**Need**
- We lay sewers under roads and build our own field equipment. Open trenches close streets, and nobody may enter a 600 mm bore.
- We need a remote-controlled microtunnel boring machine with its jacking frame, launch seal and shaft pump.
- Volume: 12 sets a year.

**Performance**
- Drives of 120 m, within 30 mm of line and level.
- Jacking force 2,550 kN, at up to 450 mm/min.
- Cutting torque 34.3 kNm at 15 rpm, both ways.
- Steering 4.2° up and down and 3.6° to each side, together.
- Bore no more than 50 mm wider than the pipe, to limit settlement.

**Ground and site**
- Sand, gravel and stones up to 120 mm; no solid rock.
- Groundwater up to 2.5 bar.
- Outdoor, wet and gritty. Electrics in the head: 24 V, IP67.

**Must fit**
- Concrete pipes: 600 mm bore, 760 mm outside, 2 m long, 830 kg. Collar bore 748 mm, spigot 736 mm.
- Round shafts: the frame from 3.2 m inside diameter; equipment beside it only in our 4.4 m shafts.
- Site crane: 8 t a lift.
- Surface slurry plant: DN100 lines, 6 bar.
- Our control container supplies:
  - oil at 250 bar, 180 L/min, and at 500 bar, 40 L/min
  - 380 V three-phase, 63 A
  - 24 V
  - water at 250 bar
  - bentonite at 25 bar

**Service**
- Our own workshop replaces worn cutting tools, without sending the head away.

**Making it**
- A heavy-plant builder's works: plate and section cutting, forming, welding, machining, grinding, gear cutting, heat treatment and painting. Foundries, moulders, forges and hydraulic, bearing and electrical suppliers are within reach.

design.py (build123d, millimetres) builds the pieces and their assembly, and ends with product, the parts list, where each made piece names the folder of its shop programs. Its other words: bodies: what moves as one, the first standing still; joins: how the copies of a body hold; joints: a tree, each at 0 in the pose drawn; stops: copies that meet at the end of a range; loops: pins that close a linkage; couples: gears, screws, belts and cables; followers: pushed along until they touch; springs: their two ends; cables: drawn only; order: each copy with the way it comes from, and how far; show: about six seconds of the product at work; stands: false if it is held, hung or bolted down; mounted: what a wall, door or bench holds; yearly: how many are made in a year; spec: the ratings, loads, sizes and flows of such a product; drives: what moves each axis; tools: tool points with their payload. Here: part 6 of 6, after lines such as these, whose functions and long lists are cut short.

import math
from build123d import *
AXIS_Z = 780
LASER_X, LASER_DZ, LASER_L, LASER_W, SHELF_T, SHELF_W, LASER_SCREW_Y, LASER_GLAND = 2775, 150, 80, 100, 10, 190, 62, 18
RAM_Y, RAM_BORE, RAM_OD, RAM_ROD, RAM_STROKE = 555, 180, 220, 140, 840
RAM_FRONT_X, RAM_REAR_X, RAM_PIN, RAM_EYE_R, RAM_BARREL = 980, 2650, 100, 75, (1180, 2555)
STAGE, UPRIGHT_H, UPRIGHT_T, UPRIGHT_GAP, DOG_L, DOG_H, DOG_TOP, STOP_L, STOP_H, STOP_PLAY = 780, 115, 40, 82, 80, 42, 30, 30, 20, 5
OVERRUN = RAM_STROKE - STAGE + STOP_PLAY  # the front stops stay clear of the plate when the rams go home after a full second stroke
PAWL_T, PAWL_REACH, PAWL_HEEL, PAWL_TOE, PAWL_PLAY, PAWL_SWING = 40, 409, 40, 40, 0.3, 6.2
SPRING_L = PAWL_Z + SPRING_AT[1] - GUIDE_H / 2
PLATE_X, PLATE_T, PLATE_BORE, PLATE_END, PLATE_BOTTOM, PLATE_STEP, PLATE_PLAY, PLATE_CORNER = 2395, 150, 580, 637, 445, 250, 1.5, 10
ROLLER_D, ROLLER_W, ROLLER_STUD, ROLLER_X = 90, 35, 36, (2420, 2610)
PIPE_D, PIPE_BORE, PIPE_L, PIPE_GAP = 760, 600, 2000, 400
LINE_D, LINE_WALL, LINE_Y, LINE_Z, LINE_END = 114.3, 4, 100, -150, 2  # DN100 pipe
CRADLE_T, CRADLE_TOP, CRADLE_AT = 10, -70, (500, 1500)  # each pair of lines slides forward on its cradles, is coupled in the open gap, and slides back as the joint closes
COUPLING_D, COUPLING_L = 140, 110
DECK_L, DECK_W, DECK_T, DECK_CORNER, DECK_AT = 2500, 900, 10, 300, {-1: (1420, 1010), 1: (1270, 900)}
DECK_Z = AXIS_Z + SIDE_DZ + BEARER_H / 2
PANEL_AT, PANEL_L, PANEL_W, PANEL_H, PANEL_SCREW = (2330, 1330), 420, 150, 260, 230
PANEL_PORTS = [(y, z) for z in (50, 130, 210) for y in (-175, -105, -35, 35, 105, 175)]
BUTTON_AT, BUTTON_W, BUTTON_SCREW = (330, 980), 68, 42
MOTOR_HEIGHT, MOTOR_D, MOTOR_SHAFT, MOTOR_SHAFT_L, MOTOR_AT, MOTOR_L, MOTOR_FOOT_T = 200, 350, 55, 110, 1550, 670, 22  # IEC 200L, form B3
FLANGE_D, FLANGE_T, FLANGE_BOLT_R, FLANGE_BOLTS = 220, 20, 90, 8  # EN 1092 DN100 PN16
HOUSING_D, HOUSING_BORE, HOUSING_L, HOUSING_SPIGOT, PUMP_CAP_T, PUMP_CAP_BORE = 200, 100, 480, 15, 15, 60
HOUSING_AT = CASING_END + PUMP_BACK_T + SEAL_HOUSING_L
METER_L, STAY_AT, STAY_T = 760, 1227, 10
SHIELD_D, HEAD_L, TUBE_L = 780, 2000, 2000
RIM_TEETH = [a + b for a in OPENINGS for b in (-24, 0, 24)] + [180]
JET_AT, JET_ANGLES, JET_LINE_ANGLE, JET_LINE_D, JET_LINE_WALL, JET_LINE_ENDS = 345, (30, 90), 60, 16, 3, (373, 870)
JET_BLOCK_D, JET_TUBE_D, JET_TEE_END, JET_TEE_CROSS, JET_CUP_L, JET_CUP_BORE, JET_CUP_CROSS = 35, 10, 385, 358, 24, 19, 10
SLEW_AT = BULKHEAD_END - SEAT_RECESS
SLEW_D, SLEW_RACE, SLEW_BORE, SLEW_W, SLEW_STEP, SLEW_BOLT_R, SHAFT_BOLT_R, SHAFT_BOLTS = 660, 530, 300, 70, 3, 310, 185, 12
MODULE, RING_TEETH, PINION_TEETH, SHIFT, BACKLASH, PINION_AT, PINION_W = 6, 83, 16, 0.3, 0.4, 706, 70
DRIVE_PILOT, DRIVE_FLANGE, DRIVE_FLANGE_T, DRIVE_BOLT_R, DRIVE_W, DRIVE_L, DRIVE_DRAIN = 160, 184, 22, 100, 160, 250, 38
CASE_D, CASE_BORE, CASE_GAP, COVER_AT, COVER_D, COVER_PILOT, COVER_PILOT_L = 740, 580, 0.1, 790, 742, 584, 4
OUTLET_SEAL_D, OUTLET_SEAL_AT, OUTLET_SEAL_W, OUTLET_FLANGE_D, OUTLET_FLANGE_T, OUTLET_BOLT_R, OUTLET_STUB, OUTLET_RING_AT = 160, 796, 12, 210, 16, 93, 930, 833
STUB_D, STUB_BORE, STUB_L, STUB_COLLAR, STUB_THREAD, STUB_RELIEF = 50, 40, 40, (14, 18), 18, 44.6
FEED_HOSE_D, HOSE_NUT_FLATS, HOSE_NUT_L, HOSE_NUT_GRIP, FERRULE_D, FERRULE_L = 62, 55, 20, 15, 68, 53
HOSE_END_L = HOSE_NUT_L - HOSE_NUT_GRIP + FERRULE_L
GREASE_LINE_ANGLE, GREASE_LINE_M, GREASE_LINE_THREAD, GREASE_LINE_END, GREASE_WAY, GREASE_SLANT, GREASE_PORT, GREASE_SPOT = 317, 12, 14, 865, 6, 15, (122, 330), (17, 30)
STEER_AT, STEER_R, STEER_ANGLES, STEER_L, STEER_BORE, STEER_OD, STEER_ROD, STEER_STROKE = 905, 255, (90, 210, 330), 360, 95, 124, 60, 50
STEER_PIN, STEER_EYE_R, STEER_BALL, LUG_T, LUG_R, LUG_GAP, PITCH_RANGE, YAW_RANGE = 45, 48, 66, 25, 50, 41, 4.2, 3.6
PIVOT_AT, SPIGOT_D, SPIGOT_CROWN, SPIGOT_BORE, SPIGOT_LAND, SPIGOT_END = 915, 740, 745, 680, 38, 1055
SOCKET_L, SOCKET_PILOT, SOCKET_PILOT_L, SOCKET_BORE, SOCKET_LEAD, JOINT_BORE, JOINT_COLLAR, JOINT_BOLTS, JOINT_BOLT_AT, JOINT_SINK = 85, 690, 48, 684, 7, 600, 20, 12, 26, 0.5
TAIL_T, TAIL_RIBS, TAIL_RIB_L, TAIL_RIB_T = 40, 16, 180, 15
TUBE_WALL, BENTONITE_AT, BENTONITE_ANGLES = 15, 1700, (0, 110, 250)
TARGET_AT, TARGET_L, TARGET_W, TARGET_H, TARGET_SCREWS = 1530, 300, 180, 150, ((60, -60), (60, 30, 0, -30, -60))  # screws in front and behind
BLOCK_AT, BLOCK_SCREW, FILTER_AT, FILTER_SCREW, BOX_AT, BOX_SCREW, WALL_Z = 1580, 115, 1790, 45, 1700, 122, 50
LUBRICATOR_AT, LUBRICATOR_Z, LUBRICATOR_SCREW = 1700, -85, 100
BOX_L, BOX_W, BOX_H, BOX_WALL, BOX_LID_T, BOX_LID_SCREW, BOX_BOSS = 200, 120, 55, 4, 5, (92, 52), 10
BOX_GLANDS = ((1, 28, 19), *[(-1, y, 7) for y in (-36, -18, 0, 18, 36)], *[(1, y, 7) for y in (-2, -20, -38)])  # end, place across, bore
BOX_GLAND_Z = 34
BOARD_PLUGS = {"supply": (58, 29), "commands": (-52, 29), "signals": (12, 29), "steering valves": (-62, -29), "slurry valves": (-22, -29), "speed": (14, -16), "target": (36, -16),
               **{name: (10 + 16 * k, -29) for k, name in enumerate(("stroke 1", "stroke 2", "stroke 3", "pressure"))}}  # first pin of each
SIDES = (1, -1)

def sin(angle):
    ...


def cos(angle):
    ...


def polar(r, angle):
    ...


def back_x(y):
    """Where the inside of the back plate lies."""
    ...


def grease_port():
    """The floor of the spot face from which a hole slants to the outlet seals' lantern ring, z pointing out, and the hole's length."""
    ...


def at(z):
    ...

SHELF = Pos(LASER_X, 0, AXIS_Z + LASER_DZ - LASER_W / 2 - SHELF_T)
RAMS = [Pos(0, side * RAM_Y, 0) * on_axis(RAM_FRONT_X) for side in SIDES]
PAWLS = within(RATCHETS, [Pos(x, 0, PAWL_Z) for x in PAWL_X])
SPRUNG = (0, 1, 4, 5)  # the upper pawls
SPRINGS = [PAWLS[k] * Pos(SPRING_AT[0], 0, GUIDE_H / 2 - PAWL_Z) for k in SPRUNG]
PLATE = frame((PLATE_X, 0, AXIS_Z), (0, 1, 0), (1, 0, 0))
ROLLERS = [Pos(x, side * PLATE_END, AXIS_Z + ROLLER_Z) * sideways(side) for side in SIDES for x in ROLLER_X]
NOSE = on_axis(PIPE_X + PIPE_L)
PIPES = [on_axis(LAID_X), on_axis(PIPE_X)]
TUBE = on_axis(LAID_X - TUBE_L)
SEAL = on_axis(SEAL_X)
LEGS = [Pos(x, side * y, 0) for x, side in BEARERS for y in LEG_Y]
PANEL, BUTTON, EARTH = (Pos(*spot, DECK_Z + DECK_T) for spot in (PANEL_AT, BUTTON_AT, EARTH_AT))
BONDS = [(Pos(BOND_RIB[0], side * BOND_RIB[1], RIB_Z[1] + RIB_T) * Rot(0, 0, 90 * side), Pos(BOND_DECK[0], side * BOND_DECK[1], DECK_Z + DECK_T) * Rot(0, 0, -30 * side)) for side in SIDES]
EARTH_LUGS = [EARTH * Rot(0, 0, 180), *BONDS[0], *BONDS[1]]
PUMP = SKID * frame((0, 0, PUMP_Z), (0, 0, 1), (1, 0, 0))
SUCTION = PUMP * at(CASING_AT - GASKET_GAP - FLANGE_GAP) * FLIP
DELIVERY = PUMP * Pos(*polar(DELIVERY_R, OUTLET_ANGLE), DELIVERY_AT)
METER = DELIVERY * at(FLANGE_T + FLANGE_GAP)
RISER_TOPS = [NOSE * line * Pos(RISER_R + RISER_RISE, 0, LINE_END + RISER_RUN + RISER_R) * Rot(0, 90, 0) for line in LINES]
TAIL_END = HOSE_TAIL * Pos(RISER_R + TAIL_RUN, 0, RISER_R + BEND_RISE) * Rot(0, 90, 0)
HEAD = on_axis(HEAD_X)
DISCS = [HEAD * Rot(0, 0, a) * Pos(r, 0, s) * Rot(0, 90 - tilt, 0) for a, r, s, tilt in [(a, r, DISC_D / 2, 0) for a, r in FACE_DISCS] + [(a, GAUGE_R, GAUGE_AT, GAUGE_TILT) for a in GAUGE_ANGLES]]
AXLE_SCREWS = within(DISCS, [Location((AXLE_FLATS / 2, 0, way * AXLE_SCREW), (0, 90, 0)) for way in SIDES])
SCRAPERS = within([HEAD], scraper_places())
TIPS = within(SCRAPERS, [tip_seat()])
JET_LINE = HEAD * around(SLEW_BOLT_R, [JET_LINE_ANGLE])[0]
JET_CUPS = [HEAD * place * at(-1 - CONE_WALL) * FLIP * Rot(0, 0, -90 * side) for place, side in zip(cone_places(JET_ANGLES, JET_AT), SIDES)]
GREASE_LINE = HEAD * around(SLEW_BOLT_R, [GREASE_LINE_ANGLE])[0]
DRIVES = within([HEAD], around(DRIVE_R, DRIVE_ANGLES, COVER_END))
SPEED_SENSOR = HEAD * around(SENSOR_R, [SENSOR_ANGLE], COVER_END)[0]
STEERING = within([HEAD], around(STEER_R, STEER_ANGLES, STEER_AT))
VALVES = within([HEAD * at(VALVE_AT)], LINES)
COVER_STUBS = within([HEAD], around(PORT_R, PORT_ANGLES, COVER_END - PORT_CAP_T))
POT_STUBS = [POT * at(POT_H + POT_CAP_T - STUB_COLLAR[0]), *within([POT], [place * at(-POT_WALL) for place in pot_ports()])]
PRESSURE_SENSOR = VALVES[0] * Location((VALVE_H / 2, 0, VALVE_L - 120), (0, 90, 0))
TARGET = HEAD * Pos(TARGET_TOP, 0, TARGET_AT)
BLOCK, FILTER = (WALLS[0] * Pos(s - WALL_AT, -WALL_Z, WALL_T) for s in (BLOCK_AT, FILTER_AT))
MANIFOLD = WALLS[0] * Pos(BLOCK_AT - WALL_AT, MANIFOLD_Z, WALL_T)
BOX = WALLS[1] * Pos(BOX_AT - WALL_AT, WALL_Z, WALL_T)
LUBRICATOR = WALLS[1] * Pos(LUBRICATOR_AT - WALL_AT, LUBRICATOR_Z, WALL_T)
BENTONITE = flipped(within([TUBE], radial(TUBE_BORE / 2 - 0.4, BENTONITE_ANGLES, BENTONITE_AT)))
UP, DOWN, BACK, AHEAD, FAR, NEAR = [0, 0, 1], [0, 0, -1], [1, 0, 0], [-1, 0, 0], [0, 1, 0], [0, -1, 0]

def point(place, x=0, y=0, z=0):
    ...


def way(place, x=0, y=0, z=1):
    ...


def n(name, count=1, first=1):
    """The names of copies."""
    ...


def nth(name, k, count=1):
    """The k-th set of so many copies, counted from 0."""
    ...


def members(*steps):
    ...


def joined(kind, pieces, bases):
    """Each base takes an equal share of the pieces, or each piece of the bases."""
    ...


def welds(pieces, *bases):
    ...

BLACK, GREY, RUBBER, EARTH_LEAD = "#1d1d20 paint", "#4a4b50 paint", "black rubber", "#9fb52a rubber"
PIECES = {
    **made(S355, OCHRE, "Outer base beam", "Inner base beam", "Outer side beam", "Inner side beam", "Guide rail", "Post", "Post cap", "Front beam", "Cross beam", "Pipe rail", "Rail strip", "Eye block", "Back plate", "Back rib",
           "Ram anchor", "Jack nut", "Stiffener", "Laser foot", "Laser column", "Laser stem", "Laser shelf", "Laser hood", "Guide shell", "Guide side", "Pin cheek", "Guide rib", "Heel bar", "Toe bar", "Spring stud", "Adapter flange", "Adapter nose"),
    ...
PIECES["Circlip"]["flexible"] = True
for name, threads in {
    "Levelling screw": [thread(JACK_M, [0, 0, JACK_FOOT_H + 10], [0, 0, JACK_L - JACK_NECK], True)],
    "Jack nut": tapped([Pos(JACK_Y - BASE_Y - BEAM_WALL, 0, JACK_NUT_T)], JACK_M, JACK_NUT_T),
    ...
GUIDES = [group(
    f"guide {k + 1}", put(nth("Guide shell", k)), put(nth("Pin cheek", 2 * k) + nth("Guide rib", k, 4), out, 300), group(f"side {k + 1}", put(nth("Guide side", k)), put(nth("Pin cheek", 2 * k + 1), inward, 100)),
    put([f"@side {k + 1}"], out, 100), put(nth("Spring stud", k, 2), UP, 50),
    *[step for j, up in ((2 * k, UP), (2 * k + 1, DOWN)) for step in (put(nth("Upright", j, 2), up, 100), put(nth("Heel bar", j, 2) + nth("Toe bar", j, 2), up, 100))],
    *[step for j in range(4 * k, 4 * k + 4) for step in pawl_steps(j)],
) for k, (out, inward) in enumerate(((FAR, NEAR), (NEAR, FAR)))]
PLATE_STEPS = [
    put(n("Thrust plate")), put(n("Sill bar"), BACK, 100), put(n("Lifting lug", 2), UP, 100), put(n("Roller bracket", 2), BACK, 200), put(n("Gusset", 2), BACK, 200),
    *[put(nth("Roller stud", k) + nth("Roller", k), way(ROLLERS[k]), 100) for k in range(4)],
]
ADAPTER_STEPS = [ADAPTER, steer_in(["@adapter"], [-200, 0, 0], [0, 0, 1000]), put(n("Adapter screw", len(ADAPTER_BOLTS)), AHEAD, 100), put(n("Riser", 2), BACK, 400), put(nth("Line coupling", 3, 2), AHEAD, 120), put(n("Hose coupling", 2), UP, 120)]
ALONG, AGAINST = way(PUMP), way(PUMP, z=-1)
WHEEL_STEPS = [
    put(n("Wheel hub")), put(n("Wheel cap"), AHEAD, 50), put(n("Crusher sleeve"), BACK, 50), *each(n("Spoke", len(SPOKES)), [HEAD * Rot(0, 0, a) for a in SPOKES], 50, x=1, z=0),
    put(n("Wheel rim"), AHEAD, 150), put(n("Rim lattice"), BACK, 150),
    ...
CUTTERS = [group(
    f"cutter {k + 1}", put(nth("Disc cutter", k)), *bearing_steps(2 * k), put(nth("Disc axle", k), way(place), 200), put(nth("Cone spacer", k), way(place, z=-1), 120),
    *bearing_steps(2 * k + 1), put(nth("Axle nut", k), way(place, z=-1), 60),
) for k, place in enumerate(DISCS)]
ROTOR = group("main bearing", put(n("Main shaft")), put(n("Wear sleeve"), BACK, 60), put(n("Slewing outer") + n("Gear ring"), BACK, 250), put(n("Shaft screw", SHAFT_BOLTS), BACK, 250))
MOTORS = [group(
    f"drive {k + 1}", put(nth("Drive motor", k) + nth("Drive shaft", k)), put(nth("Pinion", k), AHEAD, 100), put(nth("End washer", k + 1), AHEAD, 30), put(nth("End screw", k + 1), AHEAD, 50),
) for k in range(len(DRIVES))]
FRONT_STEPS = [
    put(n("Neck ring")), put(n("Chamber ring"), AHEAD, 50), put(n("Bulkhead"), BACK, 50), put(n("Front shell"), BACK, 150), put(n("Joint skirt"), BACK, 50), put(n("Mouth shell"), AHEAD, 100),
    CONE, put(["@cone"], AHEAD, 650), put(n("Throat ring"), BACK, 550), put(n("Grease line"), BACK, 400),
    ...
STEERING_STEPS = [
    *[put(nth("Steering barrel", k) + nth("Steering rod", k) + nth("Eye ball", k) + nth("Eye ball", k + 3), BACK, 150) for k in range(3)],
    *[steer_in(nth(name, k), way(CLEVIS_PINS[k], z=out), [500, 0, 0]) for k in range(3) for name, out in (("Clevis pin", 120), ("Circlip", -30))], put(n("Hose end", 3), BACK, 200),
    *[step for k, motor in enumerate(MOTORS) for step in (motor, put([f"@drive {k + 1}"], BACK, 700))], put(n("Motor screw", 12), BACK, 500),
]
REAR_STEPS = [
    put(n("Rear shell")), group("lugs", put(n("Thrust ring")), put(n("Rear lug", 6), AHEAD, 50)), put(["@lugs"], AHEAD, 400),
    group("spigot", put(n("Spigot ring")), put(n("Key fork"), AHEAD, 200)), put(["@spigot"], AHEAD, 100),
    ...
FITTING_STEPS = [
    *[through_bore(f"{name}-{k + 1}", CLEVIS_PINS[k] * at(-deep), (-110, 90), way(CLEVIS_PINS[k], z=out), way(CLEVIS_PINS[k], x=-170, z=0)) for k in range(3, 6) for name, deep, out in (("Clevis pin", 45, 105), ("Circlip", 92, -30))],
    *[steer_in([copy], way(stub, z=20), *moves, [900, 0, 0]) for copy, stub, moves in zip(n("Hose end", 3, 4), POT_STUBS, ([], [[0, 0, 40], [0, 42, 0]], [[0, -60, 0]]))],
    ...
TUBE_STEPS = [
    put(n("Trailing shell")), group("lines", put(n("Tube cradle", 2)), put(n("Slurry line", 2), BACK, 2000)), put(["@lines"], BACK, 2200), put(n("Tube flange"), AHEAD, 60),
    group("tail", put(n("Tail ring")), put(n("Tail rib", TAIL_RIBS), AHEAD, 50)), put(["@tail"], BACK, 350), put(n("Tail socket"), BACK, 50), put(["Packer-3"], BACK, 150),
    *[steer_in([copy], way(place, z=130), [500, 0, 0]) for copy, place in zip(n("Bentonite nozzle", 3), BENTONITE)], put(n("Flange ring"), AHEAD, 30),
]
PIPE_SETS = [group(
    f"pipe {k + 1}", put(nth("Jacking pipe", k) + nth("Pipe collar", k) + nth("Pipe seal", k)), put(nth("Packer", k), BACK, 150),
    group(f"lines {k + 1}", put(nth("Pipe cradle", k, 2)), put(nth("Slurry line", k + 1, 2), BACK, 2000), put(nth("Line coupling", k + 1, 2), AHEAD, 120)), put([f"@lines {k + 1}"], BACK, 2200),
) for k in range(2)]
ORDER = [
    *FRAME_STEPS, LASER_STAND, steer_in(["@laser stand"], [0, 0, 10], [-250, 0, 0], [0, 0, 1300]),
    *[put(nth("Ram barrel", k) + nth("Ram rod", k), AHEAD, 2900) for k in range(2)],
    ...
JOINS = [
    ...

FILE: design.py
    *welds(n("Thrust plate"), n("Sill bar"), n("Lifting lug", 2), n("Roller bracket", 2), n("Gusset", 2)),  # the sill bar has a 20 mm fillet all round
    *welds(n("Gusset", 2), n("Roller bracket", 2)), *welds(n("Adapter nose"), n("Adapter flange"), nth("Pipe cradle", 4)), *welds(n("Riser", 2), nth("Pipe cradle", 4)),
    *[join for k, cradles in enumerate((n("Tube cradle", 2), n("Pipe cradle", 2), n("Pipe cradle", 2, 3))) for cradle in cradles for join in welds(nth("Slurry line", k, 2), [cradle])],
    *joined("clamp", n("Line coupling", 8), n("Slurry line", 6) + n("Riser", 2)), *joined("clamp", n("Hose coupling", 6), n("Riser", 2) + n("Flow meter") + n("Hose tail") + n("Outlet flange") + n("Discharge valve")),
    *joined("rests", n("Pipe cradle", 4), n("Jacking pipe", 2)), *joined("rests", n("Tube cradle", 2), n("Trailing shell")), *joined("glue", n("Packer", 3), n("Jacking pipe", 2) + n("Tail ring")),
    *joined("glue", n("Pipe collar", 2) + n("Pipe seal", 2), n("Jacking pipe", 2) * 2),  # the pipes come with the collar cast in and the seal stretched on
    *welds(n("Skid"), n("Skid rib", 5), n("Skid lug", 4), n("Stool", 4), n("Guard wall", 2)), *welds(n("Pipe stay"), ["Skid rib-2"]), *welds(n("Coupling guard"), n("Guard end", 2)), *welds(n("Pump foot", 2), n("Pump sole"), n("Bearing housing")),
    *welds(n("Pump branch"), n("Pump casing")), *welds(n("Outlet pipe"), n("Pump branch"), n("Delivery flange")), *welds(n("Seal housing"), n("Pump back")), *welds(n("Suction bend"), n("Suction flange"), n("Hose tail")),
    *joined("press", n("Pump bearing inner", 2) + n("Claw coupling"), n("Pump shaft")), *joined("press", n("Claw coupling"), n("Pump rotor")), *joined("press", n("Seal seat"), n("Seal housing")), *joined("press", n("Seal face"), n("Pump shaft")),  # the seal's rings grip by their rubber packings
    *welds(n("Wheel hub"), n("Wheel cap"), n("Crusher sleeve"), n("Spoke", 3)), *welds(n("Wheel rim"), n("Spoke", 3), n("Rim lattice"), n("Face plate"), n("Rim tooth", len(RIM_TEETH))),
    *welds(n("Face cheek", 8), n("Disc cradle", 2), n("Face plate")), *welds(n("Gauge cheek", 4), n("Gauge lattice", 2)), *welds(n("Rim cheek", 4), n("Wheel rim")),
    *welds(n("Gauge cradle", 2), n("Face plate"), n("Wheel rim"), n("Gauge cheek", 4), n("Rim cheek", 4), n("Gauge lattice", 2)),
    *welds(n("Face plate"), n("Face lattice"), n("Disc cradle", 2), n("Scraper", len(SCRAPERS))), *joined("solder", n("Carbide tip", len(TIPS)), n("Scraper", len(SCRAPERS))),  # the tips are silver-brazed with a torch
    *joined("press", n("Taper cup", 8), n("Disc cutter", 4)), *joined("press", n("Taper cone", 8), n("Disc axle", 4)), *joined("press", n("Disc seal", 8), n("Disc axle", 4)), *joined("press", n("Disc seal ring", 8), n("Disc cutter", 4)),
    *welds(n("Neck ring"), n("Chamber ring"), n("Mouth shell"), n("Bulkhead"), n("Throat ring")), *welds(n("Mouth shell"), n("Chamber ring"), n("Crusher cone")), *welds(n("Front shell"), n("Bulkhead"), n("Joint skirt")),
    *welds(n("Crusher cone"), n("Jet tee"), n("Jet cup", 2)), *welds(n("Jet line"), n("Jet tee"), n("Bulkhead")),
    *joined("press", n("Main seal", 3), n("Bulkhead")), *joined("press", n("Outlet seal", 2), n("Gear cover")), *joined("press", n("Wear sleeve"), n("Main shaft")),
    *joined("press", n("Outlet ring") + n("Inlet ring") + n("Flange ring") + n("Joint seal", 2), n("Outlet flange") + n("Distributor inlet") + n("Tube flange") + n("Spigot ring") * 2),  # O-rings, stretched into their grooves
    *welds(n("Hose stub", 3), n("Port cap", 3)), *welds(n("Gear cover"), n("Port cap", 3), n("Front lug", 6), n("Torque key", 2)), ["Torque key-1", "Torque key-2", "weld"],
    *welds(n("Rear shell"), n("Thrust ring"), n("Rear lug", 6), n("Spigot ring"), n("Valve tray"), n("Oil bracket"), n("Box bracket"), n("Hanger post"), n("Rear flange")),

    *welds(n("Rear lug", 6), n("Thrust ring")), *welds(n("Key fork"), n("Spigot ring")), *welds(n("Target hanger"), n("Hanger post")),
    *welds(n("Distributor"), n("Distributor floor"), n("Distributor lid"), n("Distributor band"), n("Distributor inlet"), n("Hose stub", 2, 5)), *welds(n("Distributor floor"), n("Valve tray")), *welds(n("Distributor lid"), ["Hose stub-4"]),
    *welds(n("Trailing shell"), n("Tube flange"), n("Tail ring"), n("Tail socket")), *welds(n("Tail rib", TAIL_RIBS), n("Tail ring"), n("Trailing shell")),
]

MOVING = {
    **{f"pawl {k + 1}": nth("Pawl", k, 2) for k in range(8)},
    **{f"roller {k + 1}": nth("Roller", k) for k in range(4)},
    **{f"disc {k + 1}": nth("Disc cutter", k) + nth("Taper cup", k, 2) + nth("Disc seal ring", k, 2) for k in range(4)},
    **{f"pinion {k + 1}": members(motor)[1:] for k, motor in enumerate(MOTORS)},
    **{f"barrel {k + 1}": nth("Steering barrel", k) for k in range(3)},
    **{f"rod {k + 1}": nth("Steering rod", k) for k in range(3)},
    "impeller": n("Pump shaft") + n("Pump bearing inner", 2) + n("Seal face") + n("Impeller") + n("End washer") + n("End screw") + n("Key", 2) + n("Claw coupling") + n("Pump rotor"),
}
for body, copies in {
    "rams": members(*GUIDES) + n("Ram rod", 2) + n("Rod pin", 2) + n("Pin screw", 4),
    "thrust plate": members(*PLATE_STEPS, *ADAPTER_STEPS),
    "new pipe": members(PIPE_SETS[1]),
    "wheel": members(*WHEEL_STEPS, *CUTTERS, ROTOR) + n("Wheel bolt") + n("Axle screw", len(AXLE_SCREWS)),
    "rear shield": members(*REAR_STEPS, *FITTING_STEPS, *TUBE_STEPS, PIPE_SETS[0]) + n("Joint screw", JOINT_BOLTS) + n("Eye ball", 3, 4),
    "front shield": members(*FRONT_STEPS, *STEERING_STEPS) + n("Slewing outer") + n("Eye plug"),
}.items():
    taken = {copy for others in MOVING.values() for copy in others} | {"wheel": {"Slewing outer-1"}, "rear shield": {"Eye plug-1"}}.get(body, set())
    MOVING[body] = [copy for copy in dict.fromkeys(copies) if copy not in taken]


def jacked(stroke, stage=0):
    """The thrust plate pushes the new pipe, and this the laid pipe and the head once the gap is shut."""
    return {"thrust": stroke, "stage": stage, "pipe": stroke + stage, "advance": stroke + stage - PIPE_GAP, "steer.turn": 0}


PIVOT = point(HEAD, z=PIVOT_AT)
RING_RATIO = RING_TEETH / PINION_TEETH
JOINTS = [
    {"name": "thrust", "type": "slide", "on": "frame", "moves": "rams", "at": point(RAMS[0]), "axis": AHEAD, "range": [0, RAM_STROKE], "after": {"advance": PIPE_L, "pipe": PIPE_L + PIPE_GAP}},
    # The pipe presses the plate against the dogs or pawls; while the rams draw back, the slurry couplings hold it to the pipe
    {"name": "stage", "type": "slide", "on": "rams", "moves": "thrust plate", "at": point(PLATE), "axis": AHEAD, "range": [0, 2 * STAGE + OVERRUN], "after": {"advance": PIPE_L, "pipe": PIPE_L + PIPE_GAP}, "holds_by": "load"},
    *[{"name": f"pawl {k + 1}", "type": "hinge", "on": "rams", "moves": f"pawl {k + 1}", "at": point(place), "axis": way(place, y=-1, z=0), "range": [0, PAWL_SWING]} for k, place in enumerate(PAWLS)],
    *[{"name": f"roller {k + 1}", "type": "hinge", "on": "thrust plate", "moves": f"roller {k + 1}", "at": point(place, z=4 + ROLLER_W / 2), "axis": FAR} for k, place in enumerate(ROLLERS)],
    {"name": "pipe", "type": "slide", "on": "frame", "moves": "new pipe", "at": point(PIPES[1]), "axis": AHEAD, "range": [0, PIPE_L + PIPE_GAP], "after": {"advance": PIPE_L}, "holds_by": "load", "lifts_off": True},  # it lies on the rails, and the plate pushes it
    {"name": "advance", "type": "slide", "on": "frame", "moves": "rear shield", "at": point(SEAL), "axis": AHEAD, "range": [0, PIPE_L], "holds_by": "load", "comes_out": True},  # the ground carries and holds the string
    {"name": "steer", "type": "ball", "on": "rear shield", "moves": "front shield", "at": PIVOT, "axis": BACK, "range": {"tilt": [-YAW_RANGE, YAW_RANGE], "lean": [-PITCH_RANGE, PITCH_RANGE], "turn": [-0.5, 0.5]}},  # turn is only the play of the torque key
    *[{"name": f"swing {k + 1}", "type": "ball", "on": "rear shield", "moves": f"barrel {k + 1}", "at": point(place, z=STEER_L), "axis": BACK, "range": [-3, 3]} for k, place in enumerate(STEERING)],
    *[{"name": f"stroke {k + 1}", "type": "slide", "on": f"barrel {k + 1}", "moves": f"rod {k + 1}", "at": point(place, z=STEER_L / 2), "axis": AHEAD, "range": [-STEER_STROKE / 2, STEER_STROKE / 2]} for k, place in enumerate(STEERING)],
    {"name": "wheel", "type": "hinge", "on": "front shield", "moves": "wheel", "at": point(HEAD, z=SLEW_AT + SLEW_W / 2), "axis": BACK},
    *[{"name": f"pinion {k + 1}", "type": "hinge", "on": "front shield", "moves": f"pinion {k + 1}", "at": point(place), "axis": BACK} for k, place in enumerate(DRIVES)],
    *[{"name": f"disc {k + 1}", "type": "hinge", "on": "wheel", "moves": f"disc {k + 1}", "at": point(place), "axis": way(place)} for k, place in enumerate(DISCS)],
    {"name": "pump", "type": "hinge", "on": "frame", "moves": "impeller", "at": point(PUMP, z=HOUSING_AT + HOUSING_L / 2), "axis": ALONG},
]


def on(body, place, *points):
    return [(body, Vector(point(place, *p))) for p in points]


def site(*points):
    return on("frame", Pos(), *points)


def bore(*points, body="rear shield"):
    """Points in the head: up, toward the near side, station."""
    return on(body, HEAD, *points)


def port(body, place, z, lead=40):
    """The last stretch of a lead that ends along -z of a place."""
    return on(body, place, (0, 0, z + lead), (0, 0, z))


def cable(d, *stretches, finish=RUBBER):
    stops = [stop for stretch in stretches for stop in stretch]
    legs = [b - a for (_, a), (_, b) in zip(stops, stops[1:])]
    ways = [leg.normalized() for leg in (legs[0], *[a * b.length ** 2 + b * a.length ** 2 for a, b in zip(legs, legs[1:])], legs[-1])]
    return {"d": d, "finish": finish, "through": [[body, [round(v, 1) for v in p], [round(v, 3) for v in w]] for (body, p), w in zip(stops, ways)]}


def socket(k):
    y, z = PANEL_PORTS[k]
    return port("frame", PANEL * Location((-PANEL_W / 2, y, z), (0, -90, 0)), 40, 90)[::-1]


def gland(k, plug=None):
    """From a plug on the board out through a gland."""
    end, y, _ = BOX_GLANDS[k]
    inside = [(BOARD_PLUGS[plug][0] + 3.5, BOARD_PLUGS[plug][1], BOX_GLAND_Z - 7)] if plug else []
    return on("rear shield", BOX, *inside, *[(end * (BOX_L / 2 + out), y, BOX_GLAND_Z) for out in (-12, 15, 45)])


def on_deck(lift, *points):
    return site(*[(x, y, DECK_Z + DECK_T + lift) for x, y in points])


def coil(lift, x, y, r, start=90, sweep=540, pitch=36):
    """Spare turns on the deck."""
    return [stop for a in range(0, sweep + 1, 60) for stop in on_deck(lift + pitch * a / 360, (x + r * cos(start + a), y + r * sin(start + a)))]


def tunnel(lane, end=HEAD_L + 250):
    """Down behind the thrust plate, and over the cradles to a station."""
    z = AXIS_Z + CRADLE_TOP + 25
    return (on("thrust plate", Pos(PLATE_X + PLATE_T, -lane, 0), (-65, 210, 1570), (15, 20, 1360), (45, 0, 900), (-85, 0, z + 18), (-300, 0, z)) + on("new pipe", PIPES[1], *[(z - AXIS_Z, lane, s) for s in CRADLE_AT[::-1]])
            + bore(*[(z - AXIS_Z, lane, s) for s in (HEAD_L + TUBE_L + CRADLE_AT[1], end + 300, end)]))


def behind_plate(shift, y):
    """From the panel round to the back rib, and along it."""
    return site((2055, 1095 - shift, 1245), (2295, 895 - shift / 2, 1345), (2640, 720, 1300 + shift / 2), *[(back_x(v) - 50, v, 1150 + shift / 2) for v in (200, 0, -200) if v > y])


def ram_lead(side, y):
    return site((2725, side * 450 + y, 1230), (2640, side * 460 + y, 1090), (2655, side * 490 + y, 1005), (2630, side * 535 + y, 945), *[(RAM_BARREL[1] + out, side * RAM_Y + y, AXIS_Z + 135) for out in (10, 0)])


def rear_port(unit, y, z, lead):
    """In the rear face of the manifold or of the valve block."""
    return port("rear shield", unit * Pos(0, y, z) * Rot(0, 90, 0), BLOCK_SCREW - 15, lead)


def lug_lead(lug):
    return on("frame", lug, (70, 0, 6), (36, 0, 4.25))


def riser_top(k):
    return on("thrust plate", RISER_TOPS[k], *[(0, 0, z) for z in (COUPLING_L + 10, COUPLING_L / 2, 0)])


def cylinder_port(k, y):
    return port(f"barrel {k + 1}", STEERING[k] * Pos(-STEER_OD / 2 - 10, y, 0), STEER_L - 70, 60)


MOTOR_WAYS = [[(-50, 235, 1385), (25, 165, 1325), (135, 110, 1230)], [(-140, 240, 1375), (-185, 170, 1265)], [(-55, 185, 1380), (35, 110, 1380), (165, -65, 1295), (55, -200, 1230)]]
DRAIN_WAYS = [[(15, 180, 1365), (170, 150, 1270)], [(-150, 185, 1370), (-215, 140, 1250)], [(0, 140, 1385), (120, -15, 1305), (25, -205, 1245)]]
STEERING_WAYS = [[(40, 220, 1360)], [(45, 140, 1355), (80, 30, 1330), (20, -85, 1315), (-110, -65, 1310)], [(110, 170, 1385), (155, -30, 1360)]]
FEED_WAYS = [(0, [(170, -90, 1405), (295, -40, 1285), (320, -5, 1125)]), (2, [(-95, -265, 1185), (-130, -270, 1100)]), (1, [(-5, 65, 1275), (-50, 165, 1220), (-120, 220, 1130)])]
SENSOR_WAYS = [[(90, -215, 1480), (130, -150, 1330), (60, 130, 1300)], [(20, -245, 1400), (10, -150, 1300), (-70, -110, 1280)], [(110, -240, 1440), (150, -110, 1310)]]

# Supply rails, all from the control container through the connector panel:
#   oil 250 bar, 180 L/min: two DN25 hoses to the manifold, and a pair from it to each wheel motor; the container's reversing valve holds the wheel
#   leak oil, 12 L/min at under 2 bar: a DN8 hose from each wheel motor's case to the manifold's third gallery, and a DN25 hose from there to the tank
#   oil 500 bar, 2.6 L/min: filter, valve block and a pair of hoses to each steering cylinder and to the slurry valves, with one return hose to the leak-oil gallery;
#     over 500 bar a cylinder gives way through its relief valve, and the container stops the rams as soon as a stroke sensor moves unbidden
#   water 250 bar to the jets, and bentonite 25 bar to the three nozzles
#   grease from the lubricator in the rear shield, a hose to each of the two lantern rings
#   380 V three-phase, 57 A: the container's inverter, behind a 63 A fuse and a residual-current breaker, feeds the pump motor through 4 x 16 mm2 with earth;
#     16 mm2 earth leads run from the panel to the hose deck, on to the jacking frame and on to the pump platform; each lug lies on bare steel
#   24 V, 4 A: nine cores each way of the 37-core cable feed the head board (5 A fuse), which switches the six steering solenoids (1.25 A each, two at a time) and the slurry pilots (0.33 A), and supplies
#     three stroke sensors, the speed sensor, the pressure transmitter and the laser target; laser, flow meter and ram sensors have leads of their own
#   the stop button's two NC contacts drop the container's safety relay, and with it the power pack and the inverter
CABLES = [
    *[cable(38, socket(5 + 6 * k), on_deck(24 + 40 * k, (1730, 1750 - 70 * k), (1050, 1770 - 70 * k), (470, 1620 - 70 * k)), on_deck(40 + 40 * k, (150, 1380 - 20 * k)), on_deck(60 + 40 * k, (150, 1150), (370, 1110), (700, 1430 - 60 * k), (1300, 1390 - 70 * k), (1900, 1120 - 70 * k)),
            site((2300, 830, 1420 + 40 * k)), tunnel(215 - 45 * k), bore((-68 - 40 * k, 256 - 16 * k, 1950)), rear_port(MANIFOLD, 44 * k - 22, 35, 130)) for k in range(2)],
    cable(22, socket(4), coil(12, 1650, 1480, 190), site((2000, 1180, 1170), (2330, 850, 1480)), tunnel(130), bore((10, 230, 1990)), port("rear shield", FILTER * Pos(0, -12, 42) * Rot(0, 90, 0), FILTER_SCREW - 13, 50)),
    cable(35, socket(3), coil(40, 1600, 1420, 240), site((2000, 1140, 1200), (2340, 810, 1500)), tunnel(100), bore((-30, 150, 2040), (-45, 215, 1880)), rear_port(MANIFOLD, 0, 70, 60)),
    cable(14, rear_port(BLOCK, 30, 35, 25)[::-1], bore((-24, 260, 1742)), rear_port(MANIFOLD, -33, 76, 25)),
    *[cable(14, on("rear shield", MANIFOLD, *[(15 - BLOCK_SCREW - out, (-30, 30, 0)[k], 78 + out / 4) for out in (0, 30)]), bore(*DRAIN_WAYS[k]),
            port("front shield", DRIVES[k] * Pos(DRIVE_DRAIN, 0, 0), DRIVE_L + 10, 60)) for k in range(3)],
    cable(22, socket(10), coil(20, 1050, 1560, 200), site((1500, 1180, 1130), (2000, 1060, 1230), (2350, 780, 1520)), tunnel(70), bore((60, 140, 1900), (125, 185, 1450)), port("front shield", JET_LINE, JET_LINE_ENDS[1], 300)),
    cable(26, socket(9), on_deck(30, (1400, 1330), (800, 1250)), coil(36, 560, 1380, 180, 330, 300, 0)[::-1], site((1100, 1120, 1130), (2000, 1020, 1260), (2360, 750, 1540)), tunnel(-110, HEAD_L + TUBE_L + CRADLE_AT[0]),
          bore((80, -150, HEAD_L + BENTONITE_AT + 60)), port("rear shield", BENTONITE[0], 38, 90)),
    cable(18, socket(16), coil(56, 1250, 1500, 210), site((2000, 1100, 1290), (2370, 720, 1560)), tunnel(-170), bore((50, -255, 1990)), gland(0)[::-1]),
    *[cable(16, on("rear shield", TUBE, *[(*polar(345, side * a), BENTONITE_AT) for a in (2, 30, 60, 85, BENTONITE_ANGLES[1] - 2)])) for side in SIDES],
    *[cable(26, on("rear shield", MANIFOLD, *[(15 - BLOCK_SCREW - out, (-30, 30, 0)[k], 36 + 16 * side + out / 4) for out in (0, 20)]), bore(*[(x + 14 * side, y + 8 * side, s) for x, y, s in MOTOR_WAYS[k]]),
            port("front shield", DRIVES[k] * Pos(0, 28 * side, 0), DRIVE_L + 10, 20)) for k in range(3) for side in SIDES],
    cable(16, on("rear shield", BLOCK, (BLOCK_SCREW - 15, -22, 35), (FILTER_AT - BLOCK_AT - FILTER_SCREW + 13, -22, 35))),
    *[cable(14, on("rear shield", BLOCK, *[(15 - BLOCK_SCREW - out, 30 - 30 * k, 30 + 9 * side + out / 4) for out in (0, 30)]), bore(*[(x + 9 * side, y, s) for x, y, s in STEERING_WAYS[k]]), cylinder_port(k, 15 * side))
      for k in range(3) for side in SIDES],
    *[cable(10, on("rear shield", BLOCK, (BLOCK_SCREW - 22, y, 50), (BLOCK_SCREW - 18, y, 110)), bore((45 + y / 2, 145, 1740), (50, 60 + y, 1870)), port("rear shield", HEAD * Location((LINE_Z, y, 1899), (0, 90, 0)), 120, 20))
      for y in (-26, 26)],
    *[cable(6, gland((3, 1, 4)[k], f"stroke {k + 1}"), bore(*SENSOR_WAYS[k]), cylinder_port(k, 0)) for k in range(3)],
    cable(6, gland(2, "speed"), bore((60, -265, 1380), (115, -225, 1150)), port("front shield", SPEED_SENSOR, 30)),
    cable(7, gland(5, "steering valves"), bore((150, -200, 1500), (150, -110, 1480), (80, 100, 1490)), port("rear shield", BLOCK * Pos(-62, 0, 0), 95)),
    cable(6, gland(6, "target"), bore((70, -190, 1880)), port("rear shield", TARGET * Pos(-TARGET_H + 12, -TARGET_W / 2 + 5, 0), TARGET_L)),
    cable(6, gland(7, "pressure"), bore((45, -180, 1860), (50, 40, 1780)), port("rear shield", PRESSURE_SENSOR, 70, 25)),
    cable(7, gland(8, "slurry valves"), bore((15, -180, 1895), (10, -50, 1900), (-10, -10, 1900), (LINE_Z + 120, 0, 1900))),
    cable(LINE_D, on("front shield", HEAD, (0, 0, OUTLET_STUB), (0, 0, OUTLET_STUB + 20)), on("rear shield", VALVES[0], (0, 0, -75), (0, 0, -55)), finish="#2f7d4f rubber"),
    *[cable(FEED_HOSE_D, port("rear shield", stub, STUB_L + HOSE_END_L, 10)[::-1], bore(*points), port("front shield", COVER_STUBS[k], STUB_L + HOSE_END_L, 60), finish="#23508f rubber")
      for stub, (k, points) in zip(POT_STUBS, FEED_WAYS)],
    *[cable(JET_TUBE_D, on("front shield", JET_LINE, *[(0, -side * out, JET_TEE_CROSS) for out in (10, 45)]), on("front shield", cup, *[(out, 0, JET_CUP_CROSS) for out in (45, 10)]), finish="steel") for side, cup in zip(SIDES, JET_CUPS)],
    *[cable(6, on("rear shield", LUBRICATOR, *[(15 - LUBRICATOR_SCREW - out, y, 35) for out in (0, 50)]), bore(*points), port("front shield", *end))
      for y, points, end in ((15, [(-40, -285, 1400), (130, -262, 1180)], (GREASE_LINE, GREASE_LINE_END, 120)),
                             (-15, [(-60, -265, 1400), (70, -150, 1250), (112, -85, 1080), (140, -81, 930)], (HEAD * at(COVER_AT) * grease_port()[0], 0, 40)))],
    *[cable(22 if y else 6, socket(number), behind_plate(10 * number % 90, side * 400), ram_lead(side, y)) for number, (side, y) in zip((0, 1, 2, 6, 7, 8), [(side, y) for side in SIDES for y in (-28, 0, 28)])],
    cable(6, socket(12), behind_plate(20, 100), on("frame", SHELF, (-25, 5, 300), (-25, 0, 180), (LASER_L / 4, 0, 155)), port("frame", SHELF * Pos(LASER_L / 2, 0, SHELF_T), LASER_W, LASER_GLAND + 8)),
    cable(8, socket(13), on_deck(70, (2060, 1050)), on_deck(22, (1900, 1005)), on_deck(8, (1700, 990), (1500, 990), (900, 990)), on("frame", BUTTON, (120, 22, 20), (BUTTON_W / 2, 22, 25))),
    cable(8, socket(17), on_deck(150, (2060, 1540)), on("frame", EARTH, (-110, -15, 40)), lug_lead(EARTH_LUGS[0]), finish=EARTH_LEAD),
    *[cable(8, lug_lead(rib)[::-1], on_deck(18, (2682, side * 670), (2640, side * 760), (2580, side * 840)), lug_lead(deck), finish=EARTH_LEAD) for side, (rib, deck) in zip(SIDES, BONDS)],
    cable(32, socket(14), site((1980, 1180, 1300)), behind_plate(85, -400), site((2720, -650, 1320), (2800, -1000, 1300), (2810, -1560, 1220)),
          on_deck(22, (2660, -1790), (2300, -1860), (1640, -1890)), coil(22, 1520, -1780, 110, 90, 180, 0)[::-1], on_deck(22, (1640, -1675)), site((2100, -1760, 1380)), on("frame", PUMP, (195, 250, MOTOR_AT + 400), (MOTOR_D / 2 + 25, 85, MOTOR_AT + 390))),
    cable(8, socket(15), behind_plate(60, -400), site((2600, -650, 1300), (2480, -900, 1200)), on_deck(12, (2250, -960), (2000, -965), (1750, -970), (1500, -970)), site((1300, -985, 1200)), on("frame", PUMP, (60, -290, 1000), (250, 0, 1000)), on("frame", METER, (160, -40, 235), (110, 0, 235))),
    # Both risers' hoses arch over the stanchion as the plate goes forward; the feed hose rises beside the thrust block, from a slack bight on the floor
    cable(LINE_D, riser_top(0)[::-1], site((2720, -200, 1790), (2790, -560, 2040), (2860, -1010, 1960), (2730, -1350, 1790), (2350, -1540, 1730), (1810, -1720, 1790), (1100, -1700, 1830), (560, -1560, 1850)),
          port("frame", TAIL_END, 0, 60), finish="#b3931f rubber"),
    cable(LINE_D, port("frame", METER, METER_L, 60)[::-1], site((2440, -1650, 1510), (3000, -1470, 1570), (3250, -1330, 2100))),
    cable(LINE_D, site((1400, -1720, 2700), (950, -1260, 2080), (420, -1010, 1800), (-200, -980, 1420), (-200, -1080, 800), (500, -1150, 500), (1900, -1190, 300), (2500, -1330, 70),
                       (3040, -1270, 440), (3130, -1130, 1200), (3140, -790, 1920), (2930, -150, 2150), (2720, 100, 1810)), riser_top(1), finish="#3d3330 rubber"),
]

product = {
    "name": "Microtunnel boring machine with jacking frame",
    "yearly": 12,
    "pieces": PIECES,
    "bodies": {"frame": n("Back plate"), **MOVING},
    "joins": JOINS,
    "joints": JOINTS,
    "loops": [{"between": [f"rod {k + 1}", "front shield"], "type": "ball", "at": point(place), "axis": BACK} for k, place in enumerate(STEERING)],
    "couples": [{"follows": f"pinion {k + 1}", "drive": "wheel", "ratio": RING_RATIO, "between": [f"Pinion-{k + 1}", "Gear ring-1"]} for k in range(3)],
    "followers": [{"joint": f"pawl {k + 1}", "between": nth("Pawl", 2 * k) + n("Thrust plate"), "toward": -1} for k in range(len(PAWLS))],
    "stops": [{"joint": "stage", "at": 0, "between": ["Thrust plate-1", "Upright-1"]}, {"joint": "stage", "at": 2 * STAGE + OVERRUN, "between": ["Thrust plate-1", "Upright-1"]}],
    "springs": [{"copy": f"Pawl spring-{j + 1}", "from": ["rams", point(place)], "to": [f"pawl {k + 1}", point(place, z=SPRING_L)]} for j, (k, place) in enumerate(zip(SPRUNG, SPRINGS))],
    "drives": [
        {"joint": "thrust", "by": ["Ram barrel-1", "Ram rod-1"], "rated": 2550000, "peak": 2550000, "speed": 7.5, "brake": True},  # both rams together, held by their counterbalance valves
        *[{"joint": f"stroke {k + 1}", "by": nth("Steering barrel", k) + nth("Steering rod", k), "rated": 350000, "peak": 350000, "speed": 4.5, "brake": True} for k in range(3)],  # held by check valves
        {"joint": "wheel", "by": ["Drive motor-1", "Drive shaft-1"], "rated": 34300, "peak": 37000, "speed": 90},  # all three motors together, through 83 : 16
        {"joint": "pump", "by": ["Pump motor-1", "Pump rotor-1"], "rated": 191, "peak": 450, "speed": 9000},
    ],
    "tools": [{"on": "Adapter nose-1", "at": point(NOSE), "payload_kg": 830}],  # one pipe, which slides on the rails and is only pushed
    "cables": CABLES,
    "order": ORDER,
    "show": [
        {"move": jacked(PIPE_GAP), "seconds": 0.6},
        {"move": {**jacked(620), "wheel": 180, "pump": -1080, "steer.tilt": YAW_RANGE}, "seconds": 0.9, "steady": True},
        {"move": {**jacked(RAM_STROKE), "wheel": 360, "pump": -2160, "steer.tilt": 0, "steer.lean": PITCH_RANGE}, "seconds": 0.9, "steady": True},
        {"move": {**jacked(0, RAM_STROKE), "steer.lean": 0}, "seconds": 0.7},
        {"move": jacked(RAM_STROKE - STAGE, STAGE), "seconds": 0.2},
        {"move": {**jacked(RAM_STROKE, STAGE), "wheel": 630, "pump": -3600}, "seconds": 1.2, "steady": True},
        {"move": jacked(0, STAGE + RAM_STROKE), "seconds": 0.7},
        {"move": jacked(RAM_STROKE - STAGE, 2 * STAGE), "seconds": 0.2},
        {"move": {**jacked(RAM_STROKE, 2 * STAGE), "wheel": 900, "pump": -5040}, "seconds": 1.2, "steady": True},
    ],
    "stands": False,
    # The back plate bears on the thrust block, the seal is anchored to the headwall, and laser and platforms are anchored to the floor; the shaft's concrete is left out
    "mounted": n("Back plate") + n("Seal base") + n("Laser foot") + n("Platform foot", len(LEGS)),
    "spec": {
        "grams": 12400000, "volts": 24, "ip": 67, "use": "outdoor, wet",  # volts and ip are the head's; the pump motor takes 380 V and is IP55
        "loads": [{"on": "Adapter nose-1", "newtons": 2550000, "way": BACK}, {"joint": "wheel", "newton_metres": 34300}, {"in": "Pump casing-1", "bar": 6}, {"in": "Distributor-1", "bar": 6}],
        "flows": [{"of": "water", "bar": 6, "in": point(SUCTION, z=5), "out": point(DELIVERY, z=FLANGE_T + 100), "bore": 80}],
    },
}
